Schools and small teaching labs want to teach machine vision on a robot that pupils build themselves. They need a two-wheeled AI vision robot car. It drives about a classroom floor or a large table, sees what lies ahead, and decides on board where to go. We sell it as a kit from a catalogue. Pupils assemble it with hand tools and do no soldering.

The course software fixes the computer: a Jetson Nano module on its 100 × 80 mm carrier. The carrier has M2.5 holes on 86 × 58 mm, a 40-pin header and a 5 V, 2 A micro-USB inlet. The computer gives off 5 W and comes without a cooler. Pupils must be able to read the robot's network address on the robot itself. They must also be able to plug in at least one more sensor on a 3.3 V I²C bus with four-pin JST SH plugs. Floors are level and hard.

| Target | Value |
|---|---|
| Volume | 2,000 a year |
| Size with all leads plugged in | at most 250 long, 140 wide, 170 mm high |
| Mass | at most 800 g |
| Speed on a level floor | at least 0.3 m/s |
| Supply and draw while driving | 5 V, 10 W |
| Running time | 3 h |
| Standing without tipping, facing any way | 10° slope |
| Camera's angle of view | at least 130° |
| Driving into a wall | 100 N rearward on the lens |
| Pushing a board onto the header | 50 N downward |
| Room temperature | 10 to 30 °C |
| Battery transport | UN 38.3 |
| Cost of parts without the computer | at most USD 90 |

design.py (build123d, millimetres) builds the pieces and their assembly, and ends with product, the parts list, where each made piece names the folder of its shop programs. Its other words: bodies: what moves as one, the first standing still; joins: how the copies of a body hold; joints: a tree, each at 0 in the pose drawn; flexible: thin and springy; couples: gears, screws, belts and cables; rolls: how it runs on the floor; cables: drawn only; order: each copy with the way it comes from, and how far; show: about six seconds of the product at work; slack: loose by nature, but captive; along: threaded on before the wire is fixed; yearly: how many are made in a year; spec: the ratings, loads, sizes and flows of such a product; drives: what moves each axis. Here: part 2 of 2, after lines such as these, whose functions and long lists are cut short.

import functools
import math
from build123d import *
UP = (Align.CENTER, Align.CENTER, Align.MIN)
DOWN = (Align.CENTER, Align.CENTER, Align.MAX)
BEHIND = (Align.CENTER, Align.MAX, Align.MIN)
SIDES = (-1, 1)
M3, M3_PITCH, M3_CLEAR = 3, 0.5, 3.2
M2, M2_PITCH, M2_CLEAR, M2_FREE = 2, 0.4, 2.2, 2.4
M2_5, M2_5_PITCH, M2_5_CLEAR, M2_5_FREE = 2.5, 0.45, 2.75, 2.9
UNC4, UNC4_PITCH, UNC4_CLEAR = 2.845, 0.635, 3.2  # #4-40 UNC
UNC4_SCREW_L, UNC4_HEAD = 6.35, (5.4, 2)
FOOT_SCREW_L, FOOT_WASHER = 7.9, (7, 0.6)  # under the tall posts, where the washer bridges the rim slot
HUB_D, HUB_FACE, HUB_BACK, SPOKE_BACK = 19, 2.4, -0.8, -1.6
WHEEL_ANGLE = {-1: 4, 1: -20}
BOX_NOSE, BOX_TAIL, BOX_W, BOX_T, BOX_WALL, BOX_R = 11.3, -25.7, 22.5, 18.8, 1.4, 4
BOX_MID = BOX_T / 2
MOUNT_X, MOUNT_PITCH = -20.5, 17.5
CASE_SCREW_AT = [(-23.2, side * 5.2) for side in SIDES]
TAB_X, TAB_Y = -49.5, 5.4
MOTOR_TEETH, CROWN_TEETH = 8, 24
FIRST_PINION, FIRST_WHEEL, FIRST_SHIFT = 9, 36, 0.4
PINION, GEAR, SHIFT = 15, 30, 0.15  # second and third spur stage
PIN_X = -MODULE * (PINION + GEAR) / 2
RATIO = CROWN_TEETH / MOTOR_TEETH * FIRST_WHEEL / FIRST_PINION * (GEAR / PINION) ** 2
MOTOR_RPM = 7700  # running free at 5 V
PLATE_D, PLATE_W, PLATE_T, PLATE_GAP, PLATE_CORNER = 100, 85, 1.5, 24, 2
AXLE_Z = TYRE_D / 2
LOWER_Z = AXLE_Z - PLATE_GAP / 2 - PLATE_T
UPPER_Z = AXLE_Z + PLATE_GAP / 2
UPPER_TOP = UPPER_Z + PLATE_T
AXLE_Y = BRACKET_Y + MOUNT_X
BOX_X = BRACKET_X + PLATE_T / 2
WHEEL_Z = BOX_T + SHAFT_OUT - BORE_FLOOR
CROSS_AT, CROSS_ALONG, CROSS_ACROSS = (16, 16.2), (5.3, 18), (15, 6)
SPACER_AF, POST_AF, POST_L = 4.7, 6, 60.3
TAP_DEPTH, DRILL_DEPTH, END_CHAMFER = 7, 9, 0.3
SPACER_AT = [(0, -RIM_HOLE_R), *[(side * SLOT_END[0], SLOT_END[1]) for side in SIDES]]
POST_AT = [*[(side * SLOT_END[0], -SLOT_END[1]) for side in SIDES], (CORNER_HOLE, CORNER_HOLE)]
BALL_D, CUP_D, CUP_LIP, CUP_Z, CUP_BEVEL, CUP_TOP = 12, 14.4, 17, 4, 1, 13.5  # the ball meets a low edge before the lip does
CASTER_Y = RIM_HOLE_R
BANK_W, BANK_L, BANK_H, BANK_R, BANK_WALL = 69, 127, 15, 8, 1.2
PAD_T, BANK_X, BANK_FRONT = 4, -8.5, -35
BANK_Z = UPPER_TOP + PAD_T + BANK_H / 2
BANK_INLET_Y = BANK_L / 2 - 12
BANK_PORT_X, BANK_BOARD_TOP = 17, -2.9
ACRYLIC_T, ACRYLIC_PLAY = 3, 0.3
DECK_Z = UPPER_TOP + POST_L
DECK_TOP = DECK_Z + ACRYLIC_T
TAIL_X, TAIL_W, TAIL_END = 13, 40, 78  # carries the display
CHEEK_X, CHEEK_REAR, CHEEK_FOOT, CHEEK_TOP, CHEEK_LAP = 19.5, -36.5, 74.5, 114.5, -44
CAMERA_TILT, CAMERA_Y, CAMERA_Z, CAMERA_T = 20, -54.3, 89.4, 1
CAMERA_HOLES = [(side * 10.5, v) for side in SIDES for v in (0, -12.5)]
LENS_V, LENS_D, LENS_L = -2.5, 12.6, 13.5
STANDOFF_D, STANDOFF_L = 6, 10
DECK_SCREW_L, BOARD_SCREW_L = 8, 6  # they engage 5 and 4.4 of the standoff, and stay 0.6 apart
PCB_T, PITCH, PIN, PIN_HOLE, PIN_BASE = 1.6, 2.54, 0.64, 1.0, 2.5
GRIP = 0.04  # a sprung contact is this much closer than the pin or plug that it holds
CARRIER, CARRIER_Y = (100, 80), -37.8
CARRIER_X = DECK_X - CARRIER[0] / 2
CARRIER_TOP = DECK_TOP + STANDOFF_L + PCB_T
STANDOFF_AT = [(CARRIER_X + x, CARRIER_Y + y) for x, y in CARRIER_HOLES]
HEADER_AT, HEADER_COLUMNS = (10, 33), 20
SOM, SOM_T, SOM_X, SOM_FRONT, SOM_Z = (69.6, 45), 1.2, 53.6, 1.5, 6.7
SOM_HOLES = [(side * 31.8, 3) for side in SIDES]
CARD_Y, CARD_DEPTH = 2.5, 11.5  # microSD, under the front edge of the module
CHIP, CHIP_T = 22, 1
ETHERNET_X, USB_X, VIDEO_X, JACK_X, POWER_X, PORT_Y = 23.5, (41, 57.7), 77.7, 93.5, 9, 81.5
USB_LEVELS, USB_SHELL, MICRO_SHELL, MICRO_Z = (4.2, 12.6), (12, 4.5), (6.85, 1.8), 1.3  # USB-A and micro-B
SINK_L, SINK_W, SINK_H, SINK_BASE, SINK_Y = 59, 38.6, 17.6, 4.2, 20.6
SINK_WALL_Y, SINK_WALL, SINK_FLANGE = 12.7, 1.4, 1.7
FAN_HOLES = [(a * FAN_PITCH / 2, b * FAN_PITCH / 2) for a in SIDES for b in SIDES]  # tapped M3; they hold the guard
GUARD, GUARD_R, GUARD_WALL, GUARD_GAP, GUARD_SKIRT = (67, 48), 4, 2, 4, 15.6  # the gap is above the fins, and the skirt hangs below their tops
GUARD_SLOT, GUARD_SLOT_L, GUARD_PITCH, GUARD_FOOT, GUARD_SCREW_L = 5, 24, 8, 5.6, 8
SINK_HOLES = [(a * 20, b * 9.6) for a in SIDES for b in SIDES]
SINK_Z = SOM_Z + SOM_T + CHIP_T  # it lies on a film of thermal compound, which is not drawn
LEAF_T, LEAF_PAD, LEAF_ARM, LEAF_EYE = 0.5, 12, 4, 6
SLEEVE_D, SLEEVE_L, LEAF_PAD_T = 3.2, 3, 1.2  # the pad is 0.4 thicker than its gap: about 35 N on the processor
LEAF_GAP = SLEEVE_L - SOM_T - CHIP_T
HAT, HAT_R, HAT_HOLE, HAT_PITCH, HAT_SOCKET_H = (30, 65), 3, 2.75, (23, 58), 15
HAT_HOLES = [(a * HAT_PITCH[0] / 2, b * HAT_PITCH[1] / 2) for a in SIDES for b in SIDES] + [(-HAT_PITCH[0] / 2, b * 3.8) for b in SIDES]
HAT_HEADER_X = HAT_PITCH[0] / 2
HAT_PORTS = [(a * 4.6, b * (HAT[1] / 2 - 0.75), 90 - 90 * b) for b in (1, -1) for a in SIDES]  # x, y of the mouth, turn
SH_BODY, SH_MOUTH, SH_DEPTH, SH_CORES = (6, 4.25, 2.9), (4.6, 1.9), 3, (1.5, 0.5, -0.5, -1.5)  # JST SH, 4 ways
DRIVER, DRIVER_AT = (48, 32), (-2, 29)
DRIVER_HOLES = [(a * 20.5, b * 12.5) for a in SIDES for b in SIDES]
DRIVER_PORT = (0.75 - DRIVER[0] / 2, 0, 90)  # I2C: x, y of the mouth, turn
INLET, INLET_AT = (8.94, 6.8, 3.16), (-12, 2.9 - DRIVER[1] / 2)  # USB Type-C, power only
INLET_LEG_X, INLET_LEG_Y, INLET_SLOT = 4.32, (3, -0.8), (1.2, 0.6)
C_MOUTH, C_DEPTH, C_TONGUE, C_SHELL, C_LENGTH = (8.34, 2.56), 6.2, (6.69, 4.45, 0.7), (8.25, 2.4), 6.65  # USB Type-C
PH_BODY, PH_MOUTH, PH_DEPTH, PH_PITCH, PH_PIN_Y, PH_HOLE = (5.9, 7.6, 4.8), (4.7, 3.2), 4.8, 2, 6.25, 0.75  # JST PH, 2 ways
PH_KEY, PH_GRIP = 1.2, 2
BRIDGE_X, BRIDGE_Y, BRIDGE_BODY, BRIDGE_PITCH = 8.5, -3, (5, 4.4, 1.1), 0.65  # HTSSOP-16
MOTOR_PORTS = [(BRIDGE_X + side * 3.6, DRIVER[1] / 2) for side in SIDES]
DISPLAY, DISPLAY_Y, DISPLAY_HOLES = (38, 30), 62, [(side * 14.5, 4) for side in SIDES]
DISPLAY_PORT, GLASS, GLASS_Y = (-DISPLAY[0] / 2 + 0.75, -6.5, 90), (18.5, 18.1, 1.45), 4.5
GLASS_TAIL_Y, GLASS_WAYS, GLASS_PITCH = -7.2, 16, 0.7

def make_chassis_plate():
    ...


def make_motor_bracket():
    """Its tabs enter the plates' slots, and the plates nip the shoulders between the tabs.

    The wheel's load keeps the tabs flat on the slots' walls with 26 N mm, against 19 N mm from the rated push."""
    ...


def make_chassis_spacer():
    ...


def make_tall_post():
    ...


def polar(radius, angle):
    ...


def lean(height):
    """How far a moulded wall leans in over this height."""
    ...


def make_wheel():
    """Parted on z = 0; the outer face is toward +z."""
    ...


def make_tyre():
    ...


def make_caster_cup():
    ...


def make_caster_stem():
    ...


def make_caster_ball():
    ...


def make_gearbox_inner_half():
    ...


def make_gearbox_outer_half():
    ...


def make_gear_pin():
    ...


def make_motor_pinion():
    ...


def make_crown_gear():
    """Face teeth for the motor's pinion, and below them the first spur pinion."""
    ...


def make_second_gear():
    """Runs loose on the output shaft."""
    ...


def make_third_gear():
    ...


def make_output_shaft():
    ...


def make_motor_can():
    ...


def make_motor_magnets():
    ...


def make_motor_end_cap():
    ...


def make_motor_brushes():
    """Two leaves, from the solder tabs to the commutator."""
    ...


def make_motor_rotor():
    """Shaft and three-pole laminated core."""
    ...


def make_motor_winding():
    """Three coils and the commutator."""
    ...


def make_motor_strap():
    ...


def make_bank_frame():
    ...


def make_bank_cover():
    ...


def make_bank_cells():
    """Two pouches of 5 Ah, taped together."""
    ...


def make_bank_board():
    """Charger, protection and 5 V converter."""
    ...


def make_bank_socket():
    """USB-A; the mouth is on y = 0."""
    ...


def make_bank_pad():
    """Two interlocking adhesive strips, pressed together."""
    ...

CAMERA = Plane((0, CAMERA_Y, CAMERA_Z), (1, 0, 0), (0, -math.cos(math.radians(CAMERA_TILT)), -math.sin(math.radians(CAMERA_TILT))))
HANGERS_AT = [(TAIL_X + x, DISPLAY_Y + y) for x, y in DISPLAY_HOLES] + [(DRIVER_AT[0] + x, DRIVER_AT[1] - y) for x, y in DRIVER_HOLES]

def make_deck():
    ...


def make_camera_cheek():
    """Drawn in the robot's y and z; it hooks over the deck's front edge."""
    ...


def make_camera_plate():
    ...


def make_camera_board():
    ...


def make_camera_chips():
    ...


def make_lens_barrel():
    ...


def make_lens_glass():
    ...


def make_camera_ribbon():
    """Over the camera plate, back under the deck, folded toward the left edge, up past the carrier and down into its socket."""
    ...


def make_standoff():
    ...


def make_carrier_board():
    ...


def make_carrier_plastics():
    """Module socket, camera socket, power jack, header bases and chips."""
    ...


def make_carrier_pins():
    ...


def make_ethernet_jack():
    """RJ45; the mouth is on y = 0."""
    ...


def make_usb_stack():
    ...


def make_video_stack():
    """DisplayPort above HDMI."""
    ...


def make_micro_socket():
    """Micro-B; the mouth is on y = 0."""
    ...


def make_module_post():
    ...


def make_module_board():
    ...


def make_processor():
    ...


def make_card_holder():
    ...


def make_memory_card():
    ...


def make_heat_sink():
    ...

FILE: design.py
def make_fin_guard():
    """Its feet stand on z = 0, the top of the heat sink; the side slots are open below."""
    with BuildPart() as guard:
        for inset, top in ((0, GUARD_GAP + GUARD_WALL), (GUARD_WALL, GUARD_GAP)):
            for z in (-GUARD_SKIRT, top):
                narrower = 2 * (inset + lean(z + GUARD_SKIRT))
                with BuildSketch(Plane.XY.offset(z)):
                    RectangleRounded(GUARD[0] - narrower, GUARD[1] - narrower, GUARD_R - inset)
            loft(ruled=True, mode=Mode.SUBTRACT if inset else Mode.ADD)
        with GridLocations(GUARD_PITCH, 0, 7, 1):
            Box(GUARD_SLOT, 2 * GUARD[1], GUARD_SKIRT + 1, align=DOWN, mode=Mode.SUBTRACT)
        with GridLocations(0, GUARD_PITCH, 1, 5):
            Box(2 * GUARD[0], GUARD_SLOT, GUARD_SKIRT + 1, align=DOWN, mode=Mode.SUBTRACT)
        with BuildSketch(Plane.XY.offset(GUARD_GAP)), GridLocations(GUARD_PITCH, 0, 7, 1):
            SlotOverall(GUARD_SLOT_L, GUARD_SLOT, rotation=90)
        extrude(amount=GUARD_WALL, mode=Mode.SUBTRACT)
        with Locations(*FAN_HOLES):
            Cone(GUARD_FOOT / 2, GUARD_FOOT / 2 + lean(GUARD_GAP), GUARD_GAP, align=UP)
            Cylinder(M3_CLEAR / 2, GUARD_GAP + GUARD_WALL, align=UP, mode=Mode.SUBTRACT)
    return guard.part


def make_spring_plate():
    """Four leaves that draw the heat sink onto the processor; drawn flat, they bow 0.4 when fitted."""
    x, y = SINK_HOLES[-1]
    with BuildPart() as plate:
        with BuildSketch() as outline:
            for side in SIDES:
                Rectangle(2 * math.hypot(x, y), LEAF_ARM, rotation=side * math.degrees(math.atan2(y, x)))
            Rectangle(LEAF_PAD + 8, LEAF_PAD - 2)
            with Locations(*SINK_HOLES):
                Circle(LEAF_EYE / 2)
            fillet([v for v in outline.vertices() if abs(v.X) < x], 0.8)
            with Locations(*SINK_HOLES):
                Circle(M2_FREE / 2, mode=Mode.SUBTRACT)
        extrude(amount=LEAF_T)
    return plate.part


def make_spring_pad():
    with BuildPart() as pad:
        Box(LEAF_PAD, LEAF_PAD - 4, LEAF_PAD_T, align=UP)
    return pad.part


def make_sink_sleeve():
    """Sets how far the screws draw the spring plate."""
    with BuildPart() as sleeve:
        Cylinder(SLEEVE_D / 2, SLEEVE_L, align=UP)
        Cylinder(M2_CLEAR / 2, SLEEVE_L, align=UP, mode=Mode.SUBTRACT)
    return sleeve.part


# ---------------------------------------------------------------- small boards

def grid(across, along, x=0, y=0):
    """Centres of a header's pins."""
    return [(x + (i - (across - 1) / 2) * PITCH, y + (j - (along - 1) / 2) * PITCH) for j in range(along) for i in range(across)]


HAT_DRILLS = [(at, HAT_HOLE) for at in HAT_HOLES] + [(at, PIN_HOLE) for at in grid(2, HEADER_COLUMNS, HAT_HEADER_X)]
DRIVER_DRILLS = [(at, M2_5_CLEAR) for at in DRIVER_HOLES] + [((x + side * PH_PITCH / 2, y - PH_PIN_Y), PH_HOLE) for x, y in MOTOR_PORTS for side in SIDES]
DISPLAY_DRILLS = [(at, M2_5_CLEAR) for at in DISPLAY_HOLES]


def bare_board(size, radius, drills):
    with BuildPart() as board:
        with BuildSketch():
            RectangleRounded(*size, radius)
        extrude(amount=PCB_T)
        for diameter in {d for _, d in drills}:
            with Locations(*[at for at, d in drills if d == diameter]):
                Cylinder(diameter / 2, PCB_T, align=UP, mode=Mode.SUBTRACT)
    return board.part


def make_i2c_board():
    return bare_board(HAT, HAT_R, HAT_DRILLS)


def make_driver_board():
    with BuildPart() as board:
        add(bare_board(DRIVER, HAT_R, DRIVER_DRILLS))
        with BuildSketch(), Locations(*[(INLET_AT[0] + side * INLET_LEG_X, INLET_AT[1] + y) for side in SIDES for y in INLET_LEG_Y]):
            SlotOverall(*INLET_SLOT, rotation=90)
        extrude(amount=PCB_T, mode=Mode.SUBTRACT)
    return board.part


def make_display_board():
    return bare_board(DISPLAY, HAT_R, DISPLAY_DRILLS)


def make_header_socket():
    with BuildPart() as socket:
        Box(2 * PITCH, HEADER_COLUMNS * PITCH + 0.4, HAT_SOCKET_H, align=DOWN)
        with BuildSketch(Plane.XY.offset(-HAT_SOCKET_H)), Locations(*grid(2, HEADER_COLUMNS)):
            Rectangle(PIN - GRIP, PIN - GRIP)
        extrude(amount=7, mode=Mode.SUBTRACT)
    return socket.part


def make_header_socket_tails():
    """The tails with their solder fillets."""
    with BuildPart() as tails:
        with Locations(*grid(2, HEADER_COLUMNS)):
            Cylinder(PIN_HOLE / 2 - 0.03, PCB_T, align=UP)
        with Locations((0, 0, PCB_T)), Locations(*grid(2, HEADER_COLUMNS)):
            Cone(0.85, 0.25, 1.1, align=UP)
    return tails.part


def make_i2c_socket():
    """JST SH side entry; the mouth is on y = 0."""
    with BuildPart() as socket:
        Box(*SH_BODY, align=BEHIND)
        chamfer(socket.edges().filter_by(Axis.Y).group_by(Axis.Z)[-1], 0.3)
        with Locations((0, 0, 0.5)):
            Box(SH_MOUTH[0] - GRIP, SH_DEPTH, SH_MOUTH[1], align=BEHIND, mode=Mode.SUBTRACT)
    return socket.part


def make_i2c_socket_legs():
    with BuildPart() as legs:
        with Locations(*[(x, -SH_BODY[1]) for x in SH_CORES]):
            Box(0.3, 0.3, 2, align=BEHIND)
            Box(0.3, 1.1, 0.3, align=BEHIND)
        with Locations((0, -0.1)), GridLocations(SH_BODY[0] + 0.3, 0, 2, 1):
            Box(0.3, 1.4, 1.2, align=BEHIND)
    return legs.part


def make_i2c_plug():
    with BuildPart() as plug:
        with Locations((0, 0, 0.5)):
            Box(SH_MOUTH[0], SH_DEPTH, SH_MOUTH[1], align=BEHIND)
            Box(SH_MOUTH[0] + 0.4, 1.6, SH_MOUTH[1], align=(Align.CENTER, Align.MIN, Align.MIN))
    return plug.part


def make_bridge_chip():
    with BuildPart() as chip:
        Box(*BRIDGE_BODY, align=UP)
        with GridLocations(BRIDGE_PITCH, BRIDGE_BODY[1] + 1, 8, 2):
            Box(0.25, 1, 0.4, align=UP)
    return chip.part


def make_driver_inlet():
    """USB Type-C; the mouth is on y = 0, and four legs of the shell go through the board."""
    width, length, height = INLET
    with BuildPart() as inlet:
        with BuildSketch(Plane.XZ), Locations((0, height / 2)):
            SlotOverall(width, height)
        extrude(amount=length)
        with Locations(*[(side * INLET_LEG_X, -length / 2 - y, height / 2) for side in SIDES for y in INLET_LEG_Y]):
            Box(0.28, 0.8, height / 2 + 1.9, align=DOWN)
        with BuildSketch(Plane.XZ), Locations((0, height / 2)):
            SlotOverall(*C_MOUTH)
        extrude(amount=C_DEPTH, mode=Mode.SUBTRACT)
        with Locations((0, C_TONGUE[1] / 2 - C_DEPTH, height / 2)):
            Box(*C_TONGUE)
    return inlet.part


def make_motor_socket():
    """JST PH side entry; the mouth is on y = 0, and the slot in its roof takes the plug's key."""
    with BuildPart() as socket:
        Box(*PH_BODY, align=BEHIND)
        with Locations((0, 0, (PH_BODY[2] - PH_MOUTH[1]) / 2)):
            Box(PH_MOUTH[0] - GRIP, PH_DEPTH, PH_MOUTH[1], align=BEHIND, mode=Mode.SUBTRACT)
            Box(PH_KEY + 0.2, PH_DEPTH, PH_BODY[2], align=BEHIND, mode=Mode.SUBTRACT)
        chamfer([e for e in socket.edges().filter_by(Axis.Z).group_by(Axis.Y)[-1] if abs(e.center().X) < PH_MOUTH[0] / 2], 0.3)
        with Locations((0, -PH_PIN_Y)), GridLocations(PH_PITCH, 0, 2, 1):
            Box(0.5, 0.5, 3.4, align=DOWN)  # tails
    return socket.part


def make_motor_plug():
    with BuildPart() as plug:
        with Locations((0, 0, (PH_BODY[2] - PH_MOUTH[1]) / 2)):
            Box(PH_MOUTH[0], PH_DEPTH, PH_MOUTH[1], align=BEHIND)
            Box(PH_KEY, PH_DEPTH - 1, PH_MOUTH[1] + 0.7, align=BEHIND)
            Box(PH_BODY[0], PH_GRIP, PH_MOUTH[1] + 0.7, align=(Align.CENTER, Align.MIN, Align.MIN))
        chamfer(plug.edges().filter_by(Axis.Z).group_by(Axis.Y)[0], 0.3)
    return plug.part


def make_display_glass():
    with BuildPart() as glass:
        with Locations((0, GLASS_Y)):
            Box(*GLASS, align=UP)
        with Locations((0, GLASS_TAIL_Y - 1)):  # flexible tail, soldered to the board
            Box(GLASS_WAYS * GLASS_PITCH + 0.6, GLASS_Y - GLASS_TAIL_Y, 0.15, align=(Align.CENTER, Align.MIN, Align.MIN))
    return glass.part


# ---------------------------------------------------------------- plugs and fasteners

def plug_shell(size, length):
    """It stands in front of the grip, whose front is y = 0."""
    with BuildPart() as shell:
        Box(size[0], length, size[1], align=(Align.CENTER, Align.MAX, Align.CENTER))
    return shell.part


def make_type_c_shell():
    """Its contacts close on the socket's tongue."""
    with BuildPart() as shell:
        with BuildSketch(Plane.XZ):
            SlotOverall(*C_SHELL)
        extrude(amount=C_LENGTH)
        with Locations((0, -C_LENGTH)):
            Box(C_TONGUE[0] - GRIP, 2 * C_TONGUE[1] + 1, C_TONGUE[2] - GRIP, mode=Mode.SUBTRACT)
    return shell.part


def plug_grip(width, height, length, relief):
    with BuildPart() as grip:
        with BuildSketch(Plane.XZ):
            RectangleRounded(width, height, 0.3 * height)
        extrude(amount=-0.6 * length)
        for at, narrower in ((0.6 * length, 0), (length, 0.3)):
            with BuildSketch(Plane.XZ.offset(-at)):
                RectangleRounded(width * (1 - narrower), height * (1 - narrower / 2), 0.3 * height)
        loft()
        with Locations(Plane.XZ.offset(-length)):
            Cone(2.4, 3, relief, align=DOWN)
        with BuildSketch(Plane.XY), Locations(*[(2.2, length + relief * k / 4) for k in (1, 2, 3)]):
            Rectangle(2, 0.8, align=(Align.MIN, Align.CENTER))
        revolve(axis=Axis.Y, mode=Mode.SUBTRACT)
    return grip.part


def make_adapter_cap():
    with BuildPart() as cap:
        with BuildSketch(Plane.XZ):
            RectangleRounded(14.4, 6.8, 1.2)
        extrude(amount=-6.5)
        fillet(cap.faces().sort_by(Axis.Y)[-1].edges(), 0.8)
    return cap.part


def pan_screw(thread, length, head, height, point=0.3):
    """Cross-recessed; the head bears on z = 0."""
    with BuildPart() as screw:
        with BuildSketch(Plane.XZ):
            with BuildLine():
                Polyline((0.28 * head, height), (0, height), (0, -length), (max(thread / 2 - point, 0.2), -length), (thread / 2, point - length), (thread / 2, 0), (head / 2, 0), (head / 2, 0.42 * height))
                RadiusArc((head / 2, 0.42 * height), (0.28 * head, height), -0.75 * height)
            make_face()
        revolve(axis=Axis.Z)
        with BuildSketch(Plane.XZ.offset(-0.06 * head)) as wing:
            Polygon((-0.27 * head, height), (0.27 * head, height), (0.08 * head, 0.25 * height), (-0.08 * head, 0.25 * height), align=None)
        slot = extrude(wing.sketch, amount=0.12 * head, dir=(0, -1, 0), mode=Mode.SUBTRACT)
        add(slot.rotate(Axis.Z, 90), mode=Mode.SUBTRACT)
    return screw.part


def make_foot_screw():
    """Its washer is captive, and bears on z = 0."""
    with BuildPart() as screw:
        with Locations((0, 0, FOOT_WASHER[1])):
            add(pan_screw(UNC4, FOOT_SCREW_L, *UNC4_HEAD))
        Cylinder(FOOT_WASHER[0] / 2, FOOT_WASHER[1], align=UP)
    return screw.part


def hexagon_nut(thread, across, height, collar=0):
    """The collar holds a locking nut's nylon ring."""
    with BuildPart() as nut:
        with BuildSketch():
            RegularPolygon(across / 2, 6, major_radius=False)
        extrude(amount=height)
        with BuildSketch(Plane.XZ):
            Polygon((thread / 2, 0), (across / 2, 0), (across * 0.6, across * 0.06), (across * 0.6, height - across * 0.06), (across / 2, height), (thread / 2, height), align=None)
        revolve(axis=Axis.Z, mode=Mode.INTERSECT)
        if collar:
            with Locations((0, 0, height)):
                Cone(0.47 * across, 0.4 * across, collar, align=UP)
                Cylinder(thread / 2, collar, align=UP, mode=Mode.SUBTRACT)
    return nut.part


# ---------------------------------------------------------------- places

FLIP = Rot(180, 0, 0)
JETSON = Pos(CARRIER_X, CARRIER_Y, CARRIER_TOP)
MODULE_PLACE = JETSON * Pos(SOM_X, SOM_FRONT, SOM_Z)
SINK = JETSON * Pos(SOM_X, SOM_FRONT + SINK_Y, SINK_Z)
HAT_PLACE = JETSON * Pos(HEADER_AT[0] - HAT_HEADER_X, HEADER_AT[1], PIN_BASE + HAT_SOCKET_H)
HAT_SOCKETS = [HAT_PLACE * Pos(x, y, PCB_T) * Rot(0, 0, turn) for x, y, turn in HAT_PORTS]
DISPLAY_PLACE = Pos(TAIL_X, DISPLAY_Y, DECK_Z - STANDOFF_L - PCB_T)
DISPLAY_SOCKET = DISPLAY_PLACE * Pos(*DISPLAY_PORT[:2], PCB_T) * Rot(0, 0, DISPLAY_PORT[2])
BANK = Pos(BANK_X, BANK_FRONT + BANK_L / 2, BANK_Z)
DRIVER_PLACE = Pos(*DRIVER_AT, DECK_Z - STANDOFF_L) * FLIP
DRIVER_SOCKET = DRIVER_PLACE * Pos(*DRIVER_PORT[:2], PCB_T) * Rot(0, 0, DRIVER_PORT[2])
DRIVER_INLET = DRIVER_PLACE * Pos(INLET_AT[0], INLET_AT[1] - INLET[1] / 2, PCB_T) * Rot(0, 0, 180)
MOTOR_SOCKETS = [DRIVER_PLACE * Pos(x, y, PCB_T) for x, y in MOTOR_PORTS]
POWER_SOCKET = JETSON * Pos(POWER_X, CARRIER[1] + 0.7, 0)
A_PLUGS = [BANK * Pos(side * BANK_PORT_X, BANK_L / 2 + 2.5, 0) for side in SIDES]
C_PLUG, MICRO_PLUG = DRIVER_INLET * Pos(0, C_LENGTH - C_DEPTH, INLET[2] / 2), POWER_SOCKET * Pos(0, 1.5, MICRO_Z)
A_GRIP, C_GRIP, MICRO_GRIP = (16, 8, 18, 9), (12, 6.5, 18, 9), (10.6, 7, 19, 9)
ADAPTERS = [JETSON * Pos(x, PORT_Y + 2.5, USB_LEVELS[1]) for x in USB_X]
DRIVES = {side: Location(Plane((side * BOX_X, AXLE_Y, AXLE_Z), (0, -1, 0), (side, 0, 0))) for side in SIDES}


def train(side):
    """Where the turning parts of one drive stand, with their teeth in mesh."""
    drive, shaft = DRIVES[side], WHEEL_ANGLE[side]
    third = -shaft * GEAR / PINION
    second = -third * GEAR / PINION
    crown = -second * FIRST_WHEEL / FIRST_PINION + 180 / FIRST_PINION
    rotor = -crown * CROWN_TEETH / MOTOR_TEETH + 180 / MOTOR_TEETH
    on_pin, on_motor = drive * Pos(PIN_X, 0, 0), drive * Pos(0, 0, BOX_MID)
    return {"shaft": drive * Rot(0, 0, shaft), "third": on_pin * Rot(0, 0, third + 180 / PINION), "second": drive * Rot(0, 0, second), "crown": on_pin * Rot(0, 0, crown),
            "rotor": on_motor * Rot(rotor, 0, 0) * Pos(0, 0, -BOX_MID), "wheel": drive * Rot(0, 0, shaft) * Pos(0, 0, WHEEL_Z)}


TRAINS = [train(side) for side in SIDES]

if __name__ == "__main__":
    plate, bracket, spacer, post, wheel, tyre = make_chassis_plate(), make_motor_bracket(), make_chassis_spacer(), make_tall_post(), make_wheel(), make_tyre()
    inner_half, outer_half, gear_pin, strap = make_gearbox_inner_half(), make_gearbox_outer_half(), make_gear_pin(), make_motor_strap()
    can, magnets, end_cap, brushes = make_motor_can(), make_motor_magnets(), make_motor_end_cap(), make_motor_brushes()
    rotor, winding, pinion = make_motor_rotor(), make_motor_winding(), make_motor_pinion()
    crown, second, third, shaft = make_crown_gear(), make_second_gear(), make_third_gear(), make_output_shaft()
    cover, bank_socket, micro_socket, usb_stack = make_bank_cover(), make_bank_socket(), make_micro_socket(), make_usb_stack()
    cheek, standoff, module_post, motor_socket, motor_plug = make_camera_cheek(), make_standoff(), make_module_post(), make_motor_socket(), make_motor_plug()
    i2c_socket, i2c_legs, i2c_plug, adapter_cap = make_i2c_socket(), make_i2c_socket_legs(), make_i2c_plug(), make_adapter_cap()
    a_shell, a_grip = plug_shell(USB_SHELL, 12), plug_grip(*A_GRIP)
    m3x6, m3x25, m2x6, m2x8 = pan_screw(M3, 6, 5.6, 2.4), pan_screw(M3, 25, 5.6, 2.4), pan_screw(M2, 6, 4, 1.6), pan_screw(M2, 8, 4, 1.6)
    foot_screw, standoff_screw, board_screw = make_foot_screw(), pan_screw(M2_5, DECK_SCREW_L, 5, 2.1), pan_screw(M2_5, BOARD_SCREW_L, 5, 2.1)
    post_screw, wheel_screw, case_screw = pan_screw(UNC4, UNC4_SCREW_L, *UNC4_HEAD), pan_screw(2.2, 8, 4.2, 1.8, 1.7), pan_screw(1.7, 8.5, 3, 1.2)
    m3_nut, m2_nut, sleeve = hexagon_nut(M3, 5.5, 2.4, 1.6), hexagon_nut(M2, 4, 1.6), make_sink_sleeve()
    guard_screw = pan_screw(M3, GUARD_SCREW_L, 5.6, 2.4)
    drives, camera = list(DRIVES.values()), Location(CAMERA)
    bolts = [drive * Pos(MOUNT_X, side * MOUNT_PITCH / 2, 0) for drive in drives for side in SIDES]
    pillars = [*[Pos(x, y, DECK_TOP) for x, y in STANDOFF_AT], *[Pos(x, y, DECK_Z) * FLIP for x, y in HANGERS_AT]]

    assembly = Compound(children=[
        *[Pos(0, 0, z) * plate for z in (LOWER_Z, UPPER_Z)],  # Chassis plate
        *[Pos(x, y, LOWER_Z + PLATE_T) * spacer for x, y in SPACER_AT],  # Chassis spacer
        *[Pos(x, y) * end * m3x6 for end in (Pos(0, 0, LOWER_Z) * FLIP, Pos(0, 0, UPPER_TOP)) for x, y in SPACER_AT],  # Spacer screw
        *[drive * Pos(MOUNT_X, 0, -PLATE_T) * bracket for drive in drives],  # Motor bracket
        *[bolt * Pos(0, 0, -PLATE_T) * FLIP * m3x25 for bolt in bolts],  # Motor screw
        *[bolt * Pos(0, 0, BOX_T) * m3_nut for bolt in bolts],  # Motor nut
        *[drive * inner_half for drive in drives],  # Gearbox inner half
        *[drive * outer_half for drive in drives],  # Gearbox outer half
        *[drive * Pos(x, y, BOX_T - 5) * case_screw for drive in drives for x, y in CASE_SCREW_AT],  # Gearbox screw
        *[drive * Pos(PIN_X, 0, BOX_MID) * gear_pin for drive in drives],  # Gear pin
        *[drive * can for drive in drives],  # Motor can
        *[drive * magnets for drive in drives],  # Motor magnets
        *[drive * end_cap for drive in drives],  # Motor end cap
        *[drive * brushes for drive in drives],  # Motor brushes
        *[drive * strap for drive in drives],  # Motor strap
        *[at["rotor"] * rotor for at in TRAINS],  # Motor rotor
        *[at["rotor"] * winding for at in TRAINS],  # Motor winding
        *[at["rotor"] * pinion for at in TRAINS],  # Motor pinion
        *[at["crown"] * crown for at in TRAINS],  # Crown gear
        *[at["second"] * second for at in TRAINS],  # Second gear
        *[at["third"] * third for at in TRAINS],  # Third gear
        *[at["shaft"] * shaft for at in TRAINS],  # Output shaft
        *[at["wheel"] * wheel for at in TRAINS],  # Wheel
        *[at["wheel"] * tyre for at in TRAINS],  # Tyre
        *[at["wheel"] * Pos(0, 0, HUB_FACE) * wheel_screw for at in TRAINS],  # Wheel screw
        Pos(0, CASTER_Y, 0) * make_caster_cup(),  # Caster cup-1
        Pos(0, CASTER_Y, LOWER_Z) * make_caster_stem(),  # Caster stem-1
        Pos(0, CASTER_Y, BALL_D / 2) * make_caster_ball(),  # Caster ball-1
        Pos(0, CASTER_Y, LOWER_Z + PLATE_T) * m3_nut,  # Caster nut-1
        Pos(BANK_X, 4, UPPER_TOP) * make_bank_pad(),  # Bank pad-1
        BANK * make_bank_frame(),  # Bank frame-1
        *[BANK * Rot(0, turn, 0) * cover for turn in (0, 180)],  # Bank cover
        BANK * Pos(0, -10, BANK_WALL - BANK_H / 2) * make_bank_cells(),  # Bank cells-1
        BANK * make_bank_board(),  # Bank board-1
        *[BANK * Pos(side * BANK_PORT_X, BANK_L / 2, 0) * bank_socket for side in SIDES],  # Bank socket
        BANK * Pos(0.3 - BANK_W / 2, BANK_INLET_Y, BANK_BOARD_TOP) * Rot(0, 0, 90) * micro_socket,  # Bank inlet-1
        *[Pos(x, y, UPPER_TOP) * post for x, y in POST_AT],  # Tall post
        *[Pos(x, y, UPPER_Z) * FLIP * foot_screw for x, y in POST_AT],  # Foot screw
        *[Pos(x, y, DECK_TOP) * post_screw for x, y in POST_AT],  # Post screw
        Pos(0, 0, DECK_Z) * make_deck(),  # Deck-1
        *[Location(Plane.YZ.offset(side * CHEEK_X - ACRYLIC_T / 2)) * cheek for side in SIDES],  # Camera cheek
        camera * Pos(0, 0, -CAMERA_T - ACRYLIC_T) * make_camera_plate(),  # Camera plate-1
        camera * make_camera_board(),  # Camera board-1
        camera * make_camera_chips(),  # Camera chips-1
        camera * Pos(0, LENS_V, 0) * make_lens_barrel(),  # Lens barrel-1
        camera * Pos(0, LENS_V, LENS_L - 0.9) * make_lens_glass(),  # Lens glass-1
        Location() * make_camera_ribbon(),  # Camera ribbon-1
        *[camera * Pos(x, y) * m2x6 for x, y in CAMERA_HOLES],  # Camera screw
        *[camera * Pos(x, y, -CAMERA_T - ACRYLIC_T) * FLIP * m2_nut for x, y in CAMERA_HOLES],  # Camera nut
        *[at * standoff for at in pillars],  # Standoff
        *[at * Pos(0, 0, -ACRYLIC_T) * FLIP * standoff_screw for at in pillars],  # Standoff screw
        *[at * Pos(0, 0, STANDOFF_L + PCB_T) * board_screw for at in pillars],  # Board screw
        JETSON * make_carrier_board(),  # Carrier board-1
        JETSON * make_carrier_plastics(),  # Carrier plastics-1
        JETSON * make_carrier_pins(),  # Carrier pins-1
        JETSON * Pos(ETHERNET_X, PORT_Y) * make_ethernet_jack(),  # Ethernet jack-1
        *[JETSON * Pos(x, PORT_Y) * usb_stack for x in USB_X],  # USB stack
        JETSON * Pos(VIDEO_X, PORT_Y - 0.5) * make_video_stack(),  # Video stack-1
        POWER_SOCKET * micro_socket,  # Power socket-1
        *[MODULE_PLACE * Pos(x, y, -SOM_Z) * module_post for x, y in SOM_HOLES],  # Module post
        MODULE_PLACE * make_module_board(),  # Module board-1
        SINK * Pos(0, 0, -CHIP_T) * make_processor(),  # Processor-1
        MODULE_PLACE * Pos(0, CARD_Y) * make_card_holder(),  # Card holder-1
        MODULE_PLACE * Pos(0, CARD_Y + CARD_DEPTH, -0.3) * make_memory_card(),  # Memory card-1
        *[MODULE_PLACE * Pos(x, y, SOM_T) * m2x6 for x, y in SOM_HOLES],  # Module screw
        SINK * make_heat_sink(),  # Heat sink-1
        SINK * Pos(0, 0, SINK_H) * make_fin_guard(),  # Fin guard-1
        *[SINK * Pos(x, y, SINK_H + GUARD_GAP + GUARD_WALL) * guard_screw for x, y in FAN_HOLES],  # Guard screw
        *[MODULE_PLACE * Pos(x, y + SINK_Y, -LEAF_GAP) * sleeve for x, y in SINK_HOLES],  # Sink sleeve
        MODULE_PLACE * Pos(0, SINK_Y, -LEAF_PAD_T) * make_spring_pad(),  # Spring pad-1
        MODULE_PLACE * Pos(0, SINK_Y, -LEAF_GAP - LEAF_T) * make_spring_plate(),  # Spring plate-1
        *[MODULE_PLACE * Pos(x, y + SINK_Y, -LEAF_GAP - LEAF_T) * FLIP * m2x8 for x, y in SINK_HOLES],  # Sink screw
        *[at * a_shell for at in ADAPTERS],  # Adapter plug
        *[at * adapter_cap for at in ADAPTERS],  # Adapter cap
        HAT_PLACE * make_i2c_board(),  # I2C board-1
        HAT_PLACE * Pos(HAT_HEADER_X, 0) * make_header_socket(),  # Header socket-1
        HAT_PLACE * Pos(HAT_HEADER_X, 0) * make_header_socket_tails(),  # Header socket tails-1
        *[at * i2c_socket for at in (*HAT_SOCKETS, DISPLAY_SOCKET, DRIVER_SOCKET)],  # I2C socket
        *[at * i2c_legs for at in (*HAT_SOCKETS, DISPLAY_SOCKET, DRIVER_SOCKET)],  # I2C socket legs
        *[at * i2c_plug for at in (*HAT_SOCKETS[:2], DISPLAY_SOCKET, DRIVER_SOCKET)],  # I2C plug
        DISPLAY_PLACE * make_display_board(),  # Display board-1
        DISPLAY_PLACE * Pos(0, 0, PCB_T) * make_display_glass(),  # Display glass-1
        DRIVER_PLACE * make_driver_board(),  # Driver board-1
        DRIVER_PLACE * Pos(BRIDGE_X, BRIDGE_Y, PCB_T) * make_bridge_chip(),  # Bridge chip-1
        DRIVER_INLET * make_driver_inlet(),  # Driver inlet-1
        *[at * motor_socket for at in MOTOR_SOCKETS],  # Motor socket
        *[at * motor_plug for at in MOTOR_SOCKETS],  # Motor plug
        *[at * a_shell for at in A_PLUGS],  # USB plug shell
        *[at * a_grip for at in A_PLUGS],  # USB plug grip
        C_PLUG * make_type_c_shell(),  # Type C plug shell-1
        C_PLUG * plug_grip(*C_GRIP),  # Type C plug grip-1
        MICRO_PLUG * plug_shell(MICRO_SHELL, 6),  # Micro plug shell-1
        MICRO_PLUG * plug_grip(*MICRO_GRIP),  # Micro plug grip-1
    ])


# ---------------------------------------------------------------- product

def copies(name, *numbers):
    return [f"{name}-{n}" for n in numbers]


def place(location, x=0, y=0, z=0):
    return list((location * Pos(x, y, z)).position)


def heading(location, x, y, z):
    return list(Vector(place(location, x, y, z)) - location.position)


def route(start, points, end):
    """A smooth curve from one (point, direction) through free points to another."""
    return Edge.make_spline([Vector(p) for p in (start[0], *points, end[0])], [Vector(start[1]), Vector(end[1])], scale=False)


def lead(d, finish, start, points, end):
    path = route(start, points, end)
    between = [["frame", list(p), list(path.tangent_at(Vector(p)))] for p in points]
    return {"d": d, "finish": finish, "through": [["frame", *start], *between, ["frame", *end]]}


def twisted(cores, starts, points, ends, radius, lay):
    """Single cores of 1 mm, twisted about one path; they fan out into the plugs."""
    middle = lambda row: ((Vector(row[0][0]) + Vector(row[-1][0])) / 2, row[0][1])
    path = route(middle(starts), points, middle(ends))
    steps = round(path.length / 4)
    frames = [(path.location_at(k / steps, frame_method=FrameMethod.CORRECTED), 360 * k * path.length / steps / lay) for k in range(1, steps)]
    return [lead(1, f"{colour} plastic", start, [place(at, *polar(radius, turn + 360 * n / len(cores))) for at, turn in frames], end)
            for n, (colour, start, end) in enumerate(zip(cores, starts, ends))]


def plug_cores(socket, way):
    return [(place(socket, x, 1.6, 0.5 + SH_MOUTH[1] / 2), heading(socket, 0, way, 0)) for x in SH_CORES]


def usb_lead(n, points, plug, grip):
    return lead(3.5, "black rubber", (place(A_PLUGS[n], 0, sum(A_GRIP[2:]), 0), [0, 1, 0]), points, (place(plug, 0, sum(grip[2:]), 0), [0, -1, 0]))


def motor_lead(side, pole):
    """Through the upper plate's cross, out beside the bank, and up in a slack bow to its plug."""
    socket, lane = MOTOR_SOCKETS[(side + 1) // 2], 1.4 * side + 0.7 * pole
    start = place(DRIVES[side], TAB_X, pole * side * -TAB_Y, -0.2), [-side, 0, 0]
    end = place(socket, pole * PH_PITCH / 2, PH_GRIP, PH_BODY[2] / 2)
    x, y, z = CROSS_AT[0], CROSS_AT[1] + lane, start[0][2]
    if side > 0:
        below = [(x - 7, start[0][1] + 3 + pole, z), (x - 18 + pole, y + 6, (z + 34) / 2), (x - 11, y - 0.5, 37.5)]
    else:
        below = [(-x + 4, start[0][1] - 2, z), (-1, y + 0.5, (z + 38) / 2)]
    bow = end[0] - MOTOR_SOCKETS[0].position.X
    above = [(x - 2.5, y, UPPER_Z - 1), (x + 4, y, UPPER_TOP + 1), (28, y, 48), (34, y, 60), (33, 6 + lane, 76), (22, bow / 2 - 6, 87 + lane), (8 + 0.7 * bow, bow / 2 - 2, end[2])]
    return lead(1.2, "red plastic" if pole > 0 else "black plastic", start, below + above, (end, heading(socket, 0, -1, 0)))


I2C_CORES = ("black", "red", "blue", "yellow")  # ground, 3.3 V, data, clock
GEARMOTOR = "TT gear motor with 48:1 gearbox, 3-6 V, 1.5 A stalled, shaft on both sides"
POWER_BANK = "USB power bank 10 Ah, two 5 V outputs of 3 A each, 4.8 A together, with protection board and thermistor"
CARRIER_UNIT, MODULE_UNIT = "Jetson Nano carrier board, 5 V 2 A by micro-B", "Jetson Nano module 4 GB, 5 W"
CAMERA_UNIT, CASTER = "camera module IMX219, 8 MP, 145 degrees, with ribbon", "ball caster 12, M3 stem"
SH_UNIT, SOCKET_UNIT = "socket JST SH SM04B-SRSS, 4 ways, 1 A", "pin socket 2x20, 2.54 mm pitch, 15 mm high"
A_UNIT, C_UNIT = "USB-A plug on a 3.5 mm lead, 3 A", "USB Type-C plug on a 3.5 mm lead, 3 A"
MICRO_UNIT, ADAPTER_UNIT = "USB micro-B plug on a 3.5 mm lead, 3 A", "nano USB radio adapter, 5 V"


def bought(name, material, finish, grams, **more):
    return {"bought": name, "material": material, "finish": finish, "grams": grams, **more}


def thread(male, d, pitch, start, end, x=0, y=0):
    return {"male": male, "d": d, "pitch": pitch, "from": [x, y, start], "to": [x, y, end]}


def drive_parts(n):
    """The fixed parts of one gearmotor, and its turning parts, in one list."""
    fixed = [f"{name}-{n}" for name in ("Gearbox inner half", "Gearbox outer half", "Gear pin", "Motor can", "Motor magnets", "Motor end cap", "Motor brushes", "Motor strap")]
    return fixed + copies("Gearbox screw", 2 * n - 1, 2 * n) + [f"{name}-{n}" for name in ("Motor rotor", "Motor winding", "Motor pinion", "Crown gear", "Second gear", "Third gear", "Output shaft")]


def put(names, way=None, travel=30, **more):
    return {"put": names if isinstance(names, list) else [names], **({"from": list(way), "travel": travel} if way else {}), **more}


ABOVE, BELOW, FRONT, REAR = (0, 0, 1), (0, 0, -1), (0, -1, 0), (0, 1, 0)
HANDS = [(1, "right", -1), (2, "left", 1)]
NORMAL = tuple(CAMERA.z_dir)

product = {
    "name": "Two-wheeled AI vision robot",
    "yearly": 2000,
    "pieces": {
        "Chassis plate": {"folder": "chassis_plate", "material": "aluminium 6061-T6", "finish": "#a8242f anodised aluminium"},
        "Motor bracket": {"folder": "motor_bracket", "material": "aluminium 6061-T6", "finish": "#a8242f anodised aluminium"},
        "Chassis spacer": {"folder": "chassis_spacer", "material": "brass C360", "finish": "brass", "threads": [thread(False, M3, M3_PITCH, 0, TAP_DEPTH), thread(False, M3, M3_PITCH, PLATE_GAP, PLATE_GAP - TAP_DEPTH)]},
        "Tall post": {"folder": "tall_post", "material": "aluminium 6061-T6", "finish": "aluminium", "threads": [thread(False, UNC4, UNC4_PITCH, 0, TAP_DEPTH), thread(False, UNC4, UNC4_PITCH, POST_L, POST_L - TAP_DEPTH)]},
        "Wheel": {"folder": "wheel", "material": "ABS", "finish": "black plastic"},
        "Tyre": {"folder": "tyre", "material": "rubber NR", "finish": "#2e3033 rubber"},
        "Deck": {"folder": "deck", "material": "acrylic", "finish": "clear"},
        "Camera cheek": {"folder": "camera_cheek", "material": "acrylic", "finish": "clear"},
        "Camera plate": {"folder": "camera_plate", "material": "acrylic", "finish": "clear"},
        "Heat sink": {"folder": "heat_sink", "material": "aluminium 6063-T6", "finish": "#1b1b1e anodised aluminium",
                      "threads": [*[thread(False, M2, M2_PITCH, 0, SINK_BASE, *at) for at in SINK_HOLES], *[thread(False, M3, M3_PITCH, SINK_H, SINK_H - SINK_FLANGE, *at) for at in FAN_HOLES]]},
        "Fin guard": {"folder": "fin_guard", "material": "PC", "finish": "black plastic"},
        "Spring plate": {"folder": "spring_plate", "material": "stainless spring steel 301", "finish": "stainless steel", "flexible": True},
        "I2C board": {"folder": "i2c_board", "material": "FR4", "finish": "#e8162d plastic"},
        "Driver board": {"folder": "driver_board", "material": "FR4", "finish": "#e8162d plastic"},
        "Display board": {"folder": "display_board", "material": "FR4", "finish": "#e8162d plastic"},
        "Spacer screw": {"bought": "ISO7045 M3x6"},
        "Motor screw": {"bought": "ISO7045 M3x25"},
        "Motor nut": {"bought": "ISO10511 M3"},  # locking, since they clamp a plastic case that creeps and shakes
        "Caster nut": {"bought": "ISO10511 M3"},
        "Wheel screw": {"bought": "TAPPING 2.2x8"},
        "Module screw": {"bought": "ISO7045 M2x6"},
        "Sink screw": {"bought": "ISO7045 M2x8"},
        "Board screw": {"bought": "ISO7045 M2.5x6"},

        "Foot screw": bought("pan head screw #4-40 x 5/16 with captive washer, cross recess", "steel", "zinc steel", 0.7, threads=[thread(True, UNC4, UNC4_PITCH, 0, FOOT_WASHER[1] - FOOT_SCREW_L)]),
        # Tightened to 0.08 N m, the head presses the acrylic with 9 MPa; the patch, not the preload, keeps the screw in.
        "Post screw": bought("pan head screw #4-40 x 1/4 with nylon locking patch, cross recess", "steel", "zinc steel", 0.5, threads=[thread(True, UNC4, UNC4_PITCH, 0, -UNC4_SCREW_L)]),
        # Nylon gives before the acrylic does: 0.05 N m, 8 MPa under the head.
        "Standoff screw": bought("nylon pan head screw M2.5 x 8", "nylon", "white plastic", 0.08, threads=[thread(True, M2_5, M2_5_PITCH, 0, -DECK_SCREW_L)]),
        "Camera screw": bought("nylon pan head screw M2 x 6", "nylon", "white plastic", 0.04, threads=[thread(True, M2, M2_PITCH, 0, -6)]),
        "Camera nut": bought("nylon hexagon nut M2", "nylon", "white plastic", 0.02, threads=[thread(False, M2, M2_PITCH, 0, 1.6)]),
        # Nylon, since a steel head would be as hot as the heat sink.
        "Guard screw": bought("nylon pan head screw M3 x 8", "nylon", "black plastic", 0.12, threads=[thread(True, M3, M3_PITCH, 0, -GUARD_SCREW_L)]),
        "Standoff": bought("round nylon standoff M2.5 x 10, tapped through", "nylon", "white plastic", 0.3, threads=[thread(False, M2_5, M2_5_PITCH, 0, STANDOFF_L)]),
        "Gearbox inner half": bought(GEARMOTOR, "ABS", "#f2cb3a plastic", 3.3),
        "Gearbox outer half": bought(GEARMOTOR, "ABS", "#f2cb3a plastic", 3.2),
        "Gearbox screw": bought(GEARMOTOR, "steel", "zinc steel", 0.2),
        "Gear pin": bought(GEARMOTOR, "steel", "steel", 0.4),
        "Crown gear": bought(GEARMOTOR, "acetal", "white plastic", 0.4),
        "Second gear": bought(GEARMOTOR, "acetal", "white plastic", 1),
        "Third gear": bought(GEARMOTOR, "acetal", "white plastic", 0.6),
        "Output shaft": bought(GEARMOTOR, "acetal", "white plastic", 1.4),
        "Motor can": bought(GEARMOTOR, "steel", "zinc steel", 6.5),
        "Motor magnets": bought(GEARMOTOR, "ferrite", "dark grey plastic", 4.3),
        "Motor end cap": bought(GEARMOTOR, "nylon", "black plastic", 0.8),
        "Motor brushes": bought(GEARMOTOR, "phosphor bronze", "brass", 0.1),
        "Motor rotor": bought(GEARMOTOR, "steel", "steel", 4.4),
        "Motor winding": bought(GEARMOTOR, "copper", "copper", 2.4),
        "Motor pinion": bought(GEARMOTOR, "acetal", "white plastic", 0.05),
        "Motor strap": bought(GEARMOTOR, "PC", "clear", 0.4, flexible=True),
        "Caster cup": bought(CASTER, "nylon", "white plastic", 1.2),
        "Caster stem": bought(CASTER, "brass", "brass", 1.2, threads=[thread(True, M3, M3_PITCH, 0, 6)]),
        "Caster ball": bought(CASTER, "acetal", "white plastic", 1.3),
        "Bank pad": bought("interlocking adhesive strip 25 x 56, mated pair", "nylon", "black plastic", 2),
        "Bank frame": bought(POWER_BANK, "ABS", "#161618 plastic", 5),
        "Bank cover": bought(POWER_BANK, "ABS", "#2c2d30 plastic", 11),
        "Bank cells": bought(POWER_BANK, "lithium polymer", "aluminium", 170),
        "Bank board": bought(POWER_BANK, "FR4", "black plastic", 7),
        "Bank socket": bought(POWER_BANK, "steel", "nickel", 1.5),
        "Bank inlet": bought(POWER_BANK, "steel", "nickel", 0.3),
        "Camera board": bought(CAMERA_UNIT, "polyimide", "#e08f2e plastic", 1.5),
        "Camera chips": bought(CAMERA_UNIT, "epoxy", "#2a2420 plastic", 0.1),
        "Lens barrel": bought(CAMERA_UNIT, "PC", "#232426 plastic", 3),
        "Lens glass": bought(CAMERA_UNIT, "glass", "#4a4048 plastic", 0.2),
        "Camera ribbon": bought(CAMERA_UNIT, "polyimide and copper", "#d98a22 plastic", 1, flexible=True),
        "Carrier board": bought(CARRIER_UNIT, "FR4", "#1c231d plastic", 30),
        "Carrier plastics": bought(CARRIER_UNIT, "nylon", "#1a1a1c plastic", 9),
        "Carrier pins": bought(CARRIER_UNIT, "brass", "gold", 1.3),
        "Ethernet jack": bought(CARRIER_UNIT, "steel", "nickel", 6),
        "USB stack": bought(CARRIER_UNIT, "steel", "nickel", 5),
        "Video stack": bought(CARRIER_UNIT, "steel", "nickel", 7),
        "Power socket": bought(CARRIER_UNIT, "steel", "nickel", 0.3),
        "Module post": bought(CARRIER_UNIT, "brass", "nickel", 0.6, threads=[thread(False, M2, M2_PITCH, SOM_Z, 0)]),
        "Module board": bought(MODULE_UNIT, "FR4", "#28352a plastic", 14),
        "Processor": bought(MODULE_UNIT, "silicon", "dark grey plastic", 2),
        "Card holder": bought(MODULE_UNIT, "steel", "nickel", 0.4),
        "Memory card": bought("microSD card 64 GB", "epoxy", "black plastic", 0.3),
        "Spring pad": bought("insulating pad 12 x 8 x 1.2, self-adhesive", "silicone", "black rubber", 0.1),
        "Sink sleeve": bought("spacer sleeve 3.2 x 2.2 x 3", "brass", "nickel", 0.1),
        "Adapter plug": bought(ADAPTER_UNIT, "steel", "nickel", 1.4),
        "Adapter cap": bought(ADAPTER_UNIT, "ABS", "black plastic", 0.6),
        "Header socket": bought(SOCKET_UNIT, "nylon", "black plastic", 6),
        "Header socket tails": bought(SOCKET_UNIT, "brass", "tin", 0.8),
        "I2C socket": bought(SH_UNIT, "nylon", "black plastic", 0.1),
        "I2C socket legs": bought(SH_UNIT, "brass", "tin", 0.02),
        "I2C plug": bought("plug JST SH, 4 ways, on its lead", "nylon", "black plastic", 0.06),
        "Display glass": bought("OLED panel 0.66 inch, 64 x 48, SSD1306, 3.3 V", "glass", "black plastic", 1.2),
        "Bridge chip": bought("double bridge DRV8833, 2.7 to 10.8 V, 1.5 A steady and 2 A peak each", "epoxy", "black plastic", 0.06),
        "Driver inlet": bought("USB Type-C power socket USB4125 with through-hole legs, 3 A", "steel", "nickel", 0.6),
        "Motor socket": bought("socket JST PH S2B-PH-K, 2 ways, 2 A", "nylon", "white plastic", 0.2),
        "Motor plug": bought("plug JST PH, 2 ways, 2 A, on its lead", "nylon", "white plastic", 0.1),
        "USB plug shell": bought(A_UNIT, "steel", "nickel", 1.5),
        "USB plug grip": bought(A_UNIT, "PVC", "black plastic", 7),
        "Type C plug shell": bought(C_UNIT, "steel", "nickel", 0.5),
        "Type C plug grip": bought(C_UNIT, "PVC", "black plastic", 5),
        "Micro plug shell": bought(MICRO_UNIT, "steel", "nickel", 0.3),
        "Micro plug grip": bought(MICRO_UNIT, "PVC", "black plastic", 5),
    },
    "bodies": {
        "frame": [],
        **{f"{hand} {body}": [f"{name}-{n}" for name in names] for n, hand, _ in HANDS for body, names in (
            ("wheel", ("Output shaft", "Wheel", "Tyre", "Wheel screw")), ("third gear", ("Third gear",)), ("second gear", ("Second gear",)),
            ("crown gear", ("Crown gear",)), ("rotor", ("Motor rotor", "Motor winding", "Motor pinion")))},
        "caster ball": ["Caster ball-1"],
    },
    "joins": [
        *[[f"Tyre-{n}", f"Wheel-{n}", "press"] for n in (1, 2)],  # stretched over the rim's ridge
        ["Bank pad-1", "Chassis plate-2", "glue"], ["Bank pad-1", "Bank cover-2", "glue"],  # two strips that peel apart, drawn as one
        *[[f"Camera cheek-{n}", other, "glue"] for n in (1, 2) for other in ("Camera plate-1", "Deck-1")],
        ["Camera ribbon-1", "Carrier plastics-1", "press"],  # the socket's latch clamps it
        ["Carrier pins-1", "Carrier plastics-1", "press"],  # they are soldered through the carrier as well
        *[[part, "Carrier board-1", "solder"] for part in ("Carrier plastics-1", "Ethernet jack-1", "Video stack-1", "Power socket-1", *copies("USB stack", 1, 2), *copies("Module post", 1, 2))],
        *[[part, "Bank board-1", "solder"] for part in ("Bank inlet-1", *copies("Bank socket", 1, 2))],
        *[[f"Bank cover-{n}", "Bank frame-1", "glue"] for n in (1, 2)],
        ["Bank cells-1", "Bank cover-2", "glue"], ["Spring pad-1", "Module board-1", "glue"],  # adhesive tape
        ["Memory card-1", "Card holder-1", "press"],  # a push-push latch holds it
        *[[part, "I2C board-1", "solder"] for part in ("Header socket-1", "Header socket tails-1")],  # the socket is soldered by its tails only
        *[[f"I2C socket legs-{n}", f"{board} board-1", "solder"] for n, board in enumerate(["I2C"] * 4 + ["Display", "Driver"], 1)],
        *[[part, "Driver board-1", "solder"] for part in ("Bridge chip-1", "Driver inlet-1", *copies("Motor socket", 1, 2))],
        ["Display glass-1", "Display board-1", "glue"],  # taped down, and its tail is soldered
        # Each press from here on is a sprung contact on a pin or plug, and parts by hand
        ["Header socket-1", "Carrier pins-1", "press"],
        *[[f"I2C plug-{n}", f"I2C socket-{socket}", "press"] for n, socket in ((1, 1), (2, 2), (3, 5), (4, 6))],
        *[[f"Motor plug-{n}", f"Motor socket-{n}", "press"] for n in (1, 2)],
        *[[f"Adapter plug-{n}", f"USB stack-{n}", "press"] for n in (1, 2)],
        *[[f"USB plug shell-{n}", f"Bank socket-{n}", "press"] for n in (1, 2)],
        ["Type C plug shell-1", "Driver inlet-1", "press"], ["Micro plug shell-1", "Power socket-1", "press"],
    ],
    "joints": [
        *[{"name": f"{hand} {body}", "type": "hinge", "on": "frame", "moves": f"{hand} {body}", "at": place(DRIVES[side], x, 0, BOX_MID), "axis": axis}
          for _, hand, side in HANDS for body, x, axis in (
            ("wheel", 0, [1, 0, 0]), ("third gear", PIN_X, [1, 0, 0]), ("second gear", 0, [1, 0, 0]), ("crown gear", PIN_X, [1, 0, 0]), ("rotor", BOX_TAIL, [0, -side, 0]))],
        {"name": "caster", "type": "ball", "on": "frame", "moves": "caster ball", "at": [0, CASTER_Y, BALL_D / 2], "axis": [0, 0, 1], "slack": True},
    ],
    "couples": [{"follows": f"{hand} {follower}", "drive": f"{hand} {driver}", "ratio": ratio, "between": [f"{a}-{n}", f"{b}-{n}"]}
                for n, hand, _ in HANDS for follower, driver, ratio, a, b in (
        ("third gear", "wheel", -GEAR / PINION, "Third gear", "Output shaft"),
        ("second gear", "third gear", -GEAR / PINION, "Second gear", "Third gear"),
        ("crown gear", "second gear", -FIRST_WHEEL / FIRST_PINION, "Crown gear", "Second gear"),
        ("rotor", "crown gear", -CROWN_TEETH / MOTOR_TEETH, "Motor pinion", "Crown gear"))],
    # At 5 V the gearmotor stalls at 0.067 N m and 1.25 A, and runs free at 160 rpm: 0.52 m/s. Rated, the two push with 1.3 N against 0.67 N of drag.
    "drives": [{"joint": f"{hand} wheel", "by": [f"Motor can-{n}", f"Motor rotor-{n}"], "rated": 0.02, "peak": 0.067, "speed": 6 * MOTOR_RPM / RATIO} for n, hand, _ in HANDS],
    "rolls": {"along": [0, -1, 0], "wheels": [[f"{hand} wheel", f"Tyre-{n}"] for n, hand, _ in HANDS]},
    # Rails: the bank gives 3 A at each socket and 4.8 A in all; 2 A + 2.7 A is the most that is asked.
    #   5 V, 3 A: bank socket 2, USB lead, carrier's micro-B socket (2 A). It feeds the module in its 5 W mode, the camera (ribbon), both adapters and the header.
    #   5 V, 3 A: bank socket 1, USB lead (3 A), the driver's Type-C inlet (3 A), a 3 A fuse, and 220 uF with a suppressor diode at the DRV8833.
    #     Each of its bridges (1.5 A steady) drives one motor through a JST PH plug (2 A) and a red and black pair. A motor takes 0.5 A at its rated
    #     torque and 1.25 A stalled; a 0.15 ohm sense resistor limits a reversal to 1.33 A, and shows the controller a stall.
    #   3.3 V, 0.6 A: regulator on the I2C board, from the header's 5 V. Two four-core leads take it, with clock and data, to the display and the driver.
    #     The driver's controller runs from this rail or from its own regulator, through two diodes, so the bus lives on without the motor rail.
    #     Motors that are cut off or pushed by hand lift the motor rail until the suppressor diode holds it, near 7 V; the driver's regulator is a 24 V type.
    # The bridges let the motors coast between pulses, at a stop and at a timeout: the robot slows at about 1 m/s2,
    # against 4.6 that would lift the caster. Commands are ramped to 2 m/s2, and reverse is capped at 0.4 m/s. The caster is for level floors.
    # The driver's controller holds the two motors to 3.4 W together.
    # There are no encoders, brakes or fan, and no stop button: the driver's command timeout or the pulled motor lead stops the wheels.
    "cables": [
        usb_lead(0, [(-34, 139, 60), (-42, 138, 73), (-41, 127, 80), (-34, 121, 81), (-1, 136, 66), (10, 145, 95), (13, 120, 108), (7, 104, 104), (-8, 89, 95)], C_PLUG, C_GRIP),
        usb_lead(1, [(3, 136, 58), (-13, 138, 65), (-28, 122, 72), (-42, 113, 88), (-51, 106, 103), (-50, 92, 119)], MICRO_PLUG, MICRO_GRIP),
        *twisted(I2C_CORES, plug_cores(HAT_SOCKETS[0], 1),
                 [(-53, 36, 134), (-51, 48, 116), (-56, 56, 105), (-59, 58, 82), (-42, 40, 72), (-32, 7, 78), (-31, -1, 81), (-32, -5, 89), (-38, 4, 100), (-37, 24, 95)],
                 plug_cores(DRIVER_SOCKET, -1), 0.8, 34),
        *twisted(I2C_CORES, plug_cores(HAT_SOCKETS[1], 1),
                 [(-46.5, 36, 135.5), (-50.5, 36.5, 129), (-53.5, 39, 121), (-47, 46, 111), (-31, 54, 106), (-17, 55.5, 99)],
                 plug_cores(DISPLAY_SOCKET, -1), 0.8, 60),
        *[motor_lead(side, pole) for side in SIDES for pole in SIDES],
    ],
    "order": [
        put("Chassis plate-1"),
        put(copies("Chassis spacer", 1, 2, 3), ABOVE),
        put(copies("Spacer screw", 1, 2, 3), BELOW, 12),
        put(["Caster cup-1", "Caster stem-1", "Caster ball-1"], BELOW, 15),
        put("Caster nut-1", ABOVE),
        *[step for n, hand, side in HANDS for step in (
            {"group": f"{hand} drive", "steps": [
                put(drive_parts(n)),
                put(f"Motor bracket-{n}", (-side, 0, 0), 15),
                put(copies("Motor screw", 2 * n - 1, 2 * n), (-side, 0, 0)),
                put(copies("Motor nut", 2 * n - 1, 2 * n), (side, 0, 0), 12)]},
            put(f"@{hand} drive", ABOVE))],
        {"group": "upper plate", "steps": [put("Chassis plate-2"), put(copies("Tall post", 1, 2, 3), ABOVE), put(copies("Foot screw", 1, 2, 3), BELOW, 12)]},
        put("@upper plate", ABOVE),
        put(copies("Spacer screw", 4, 5, 6), ABOVE, 70),
        *[step for n, hand, side in HANDS for step in (
            {"group": f"{hand} wheel", "steps": [put(f"Wheel-{n}"), put(f"Tyre-{n}", (side, 0, 0), 12)]},
            put(f"@{hand} wheel", (side, 0, 0), 15),
            put(f"Wheel screw-{n}", (side, 0, 0), 12))],
        {"group": "driver", "steps": [put("Driver board-1"), put(["I2C socket-6", "I2C socket legs-6"], BELOW, 10),
                                      put(["Bridge chip-1", "Driver inlet-1", *copies("Motor socket", 1, 2)], BELOW, 10)]},
        {"group": "display", "steps": [put("Display board-1"), put(["I2C socket-5", "I2C socket legs-5"], ABOVE, 10), put("Display glass-1", ABOVE, 10)]},
        {"group": "camera mount", "steps": [
            put("Camera plate-1"),
            put("Camera cheek-1", (-1, 0, 0), 10),
            put("Camera cheek-2", (1, 0, 0), 10)]},
        {"group": "deck", "steps": [
            put("Deck-1"),
            put("@camera mount", FRONT),  # up to here it comes ready glued
            put(["Camera board-1", "Camera chips-1", "Lens barrel-1", "Lens glass-1"], NORMAL, 15),
            put(copies("Camera screw", 1, 2, 3, 4), NORMAL, 20),
            put(copies("Camera nut", 1, 2, 3, 4), [-v for v in NORMAL], 10),
            put(copies("Standoff", 1, 2, 3, 4), ABOVE, 15),
            put(copies("Standoff screw", 1, 2, 3, 4), BELOW, 12),
            put(copies("Standoff", *range(5, 11)), BELOW, 15),
            put(copies("Standoff screw", *range(5, 11)), ABOVE, 12),
            put("@display", BELOW, 15),
            put("@driver", BELOW, 15),
            put(copies("Board screw", *range(5, 11)), BELOW, 12)]},
        put("@deck", ABOVE, 45),
        put(copies("Post screw", 1, 2, 3), ABOVE, 20),
        put(copies("Motor plug", 1, 2), FRONT, 8),
        put(["Carrier board-1", "Carrier plastics-1", "Carrier pins-1", "Ethernet jack-1", *copies("USB stack", 1, 2), "Video stack-1", "Power socket-1", *copies("Module post", 1, 2)], ABOVE),
        put(copies("Board screw", 1, 2, 3, 4), ABOVE),
        {"group": "module", "steps": [
            put(["Module board-1", "Processor-1", "Card holder-1"]),
            put("Memory card-1", FRONT, 18),
            put("Heat sink-1", ABOVE, 15),
            put(copies("Sink sleeve", 1, 2, 3, 4), BELOW, 10),
            put("Spring pad-1", BELOW, 10),
            put("Spring plate-1", BELOW, 10),
            put(copies("Sink screw", 1, 2, 3, 4), BELOW, 10)]},
        put("@module", path=[[0, -4.5, 0], [0, 0, 30]]),  # a SO-DIMM goes in at a slant and swings down
        put(copies("Module screw", 1, 2), ABOVE),
        put("Fin guard-1", ABOVE),
        put(copies("Guard screw", 1, 2, 3, 4), ABOVE),
        put("Camera ribbon-1", in_place="threaded"),  # it comes with the camera, and is only led to its socket here
        {"group": "I2C board", "steps": [
            put("I2C board-1"),
            *[put([f"I2C socket-{n}", f"I2C socket legs-{n}"], ABOVE, 10) for n in range(1, 5)],
            put(["Header socket-1", "Header socket tails-1"], BELOW, 10)]},
        put("@I2C board", ABOVE, 20),
        put(copies("I2C plug", 1, 2), REAR, 8),
        put(copies("I2C plug", 3, 4), (-1, 0, 0), 8),
        put("Bank pad-1", path=[[0, 0, 4], [0, 110, 0]]),
        put(["Bank frame-1", *copies("Bank cover", 1, 2), "Bank cells-1", "Bank board-1", *copies("Bank socket", 1, 2), "Bank inlet-1"], path=[[0, 0, 3], [0, 140, 0]]),
        *[put([f"{plug} plug shell-1", f"{plug} plug grip-1"], REAR, 20) for plug in ("Type C", "Micro")],
        *[put([f"{a}-{n}", f"{b}-{n}"], REAR, 20) for a, b in (("Adapter plug", "Adapter cap"), ("USB plug shell", "USB plug grip")) for n in (1, 2)],
    ],
    "show": [
        {"move": {"roll": 260}, "seconds": 2},
        {"move": {"roll": 200}, "seconds": 1},
        {"move": {"roll": 320}, "seconds": 1.2},
        {"move": {"roll": 0}, "seconds": 2},
    ],
    "spec": {"grams": 682, "volts": 5, "watts": 10, "run_hours": 3,
             "loads": [{"on": "Lens barrel-1", "newtons": 100, "way": [0, 1, 0]},  # into a wall at full speed
                       {"on": "Header socket-1", "newtons": 50, "way": [0, 0, -1]}]},  # pushing the I2C board home
}
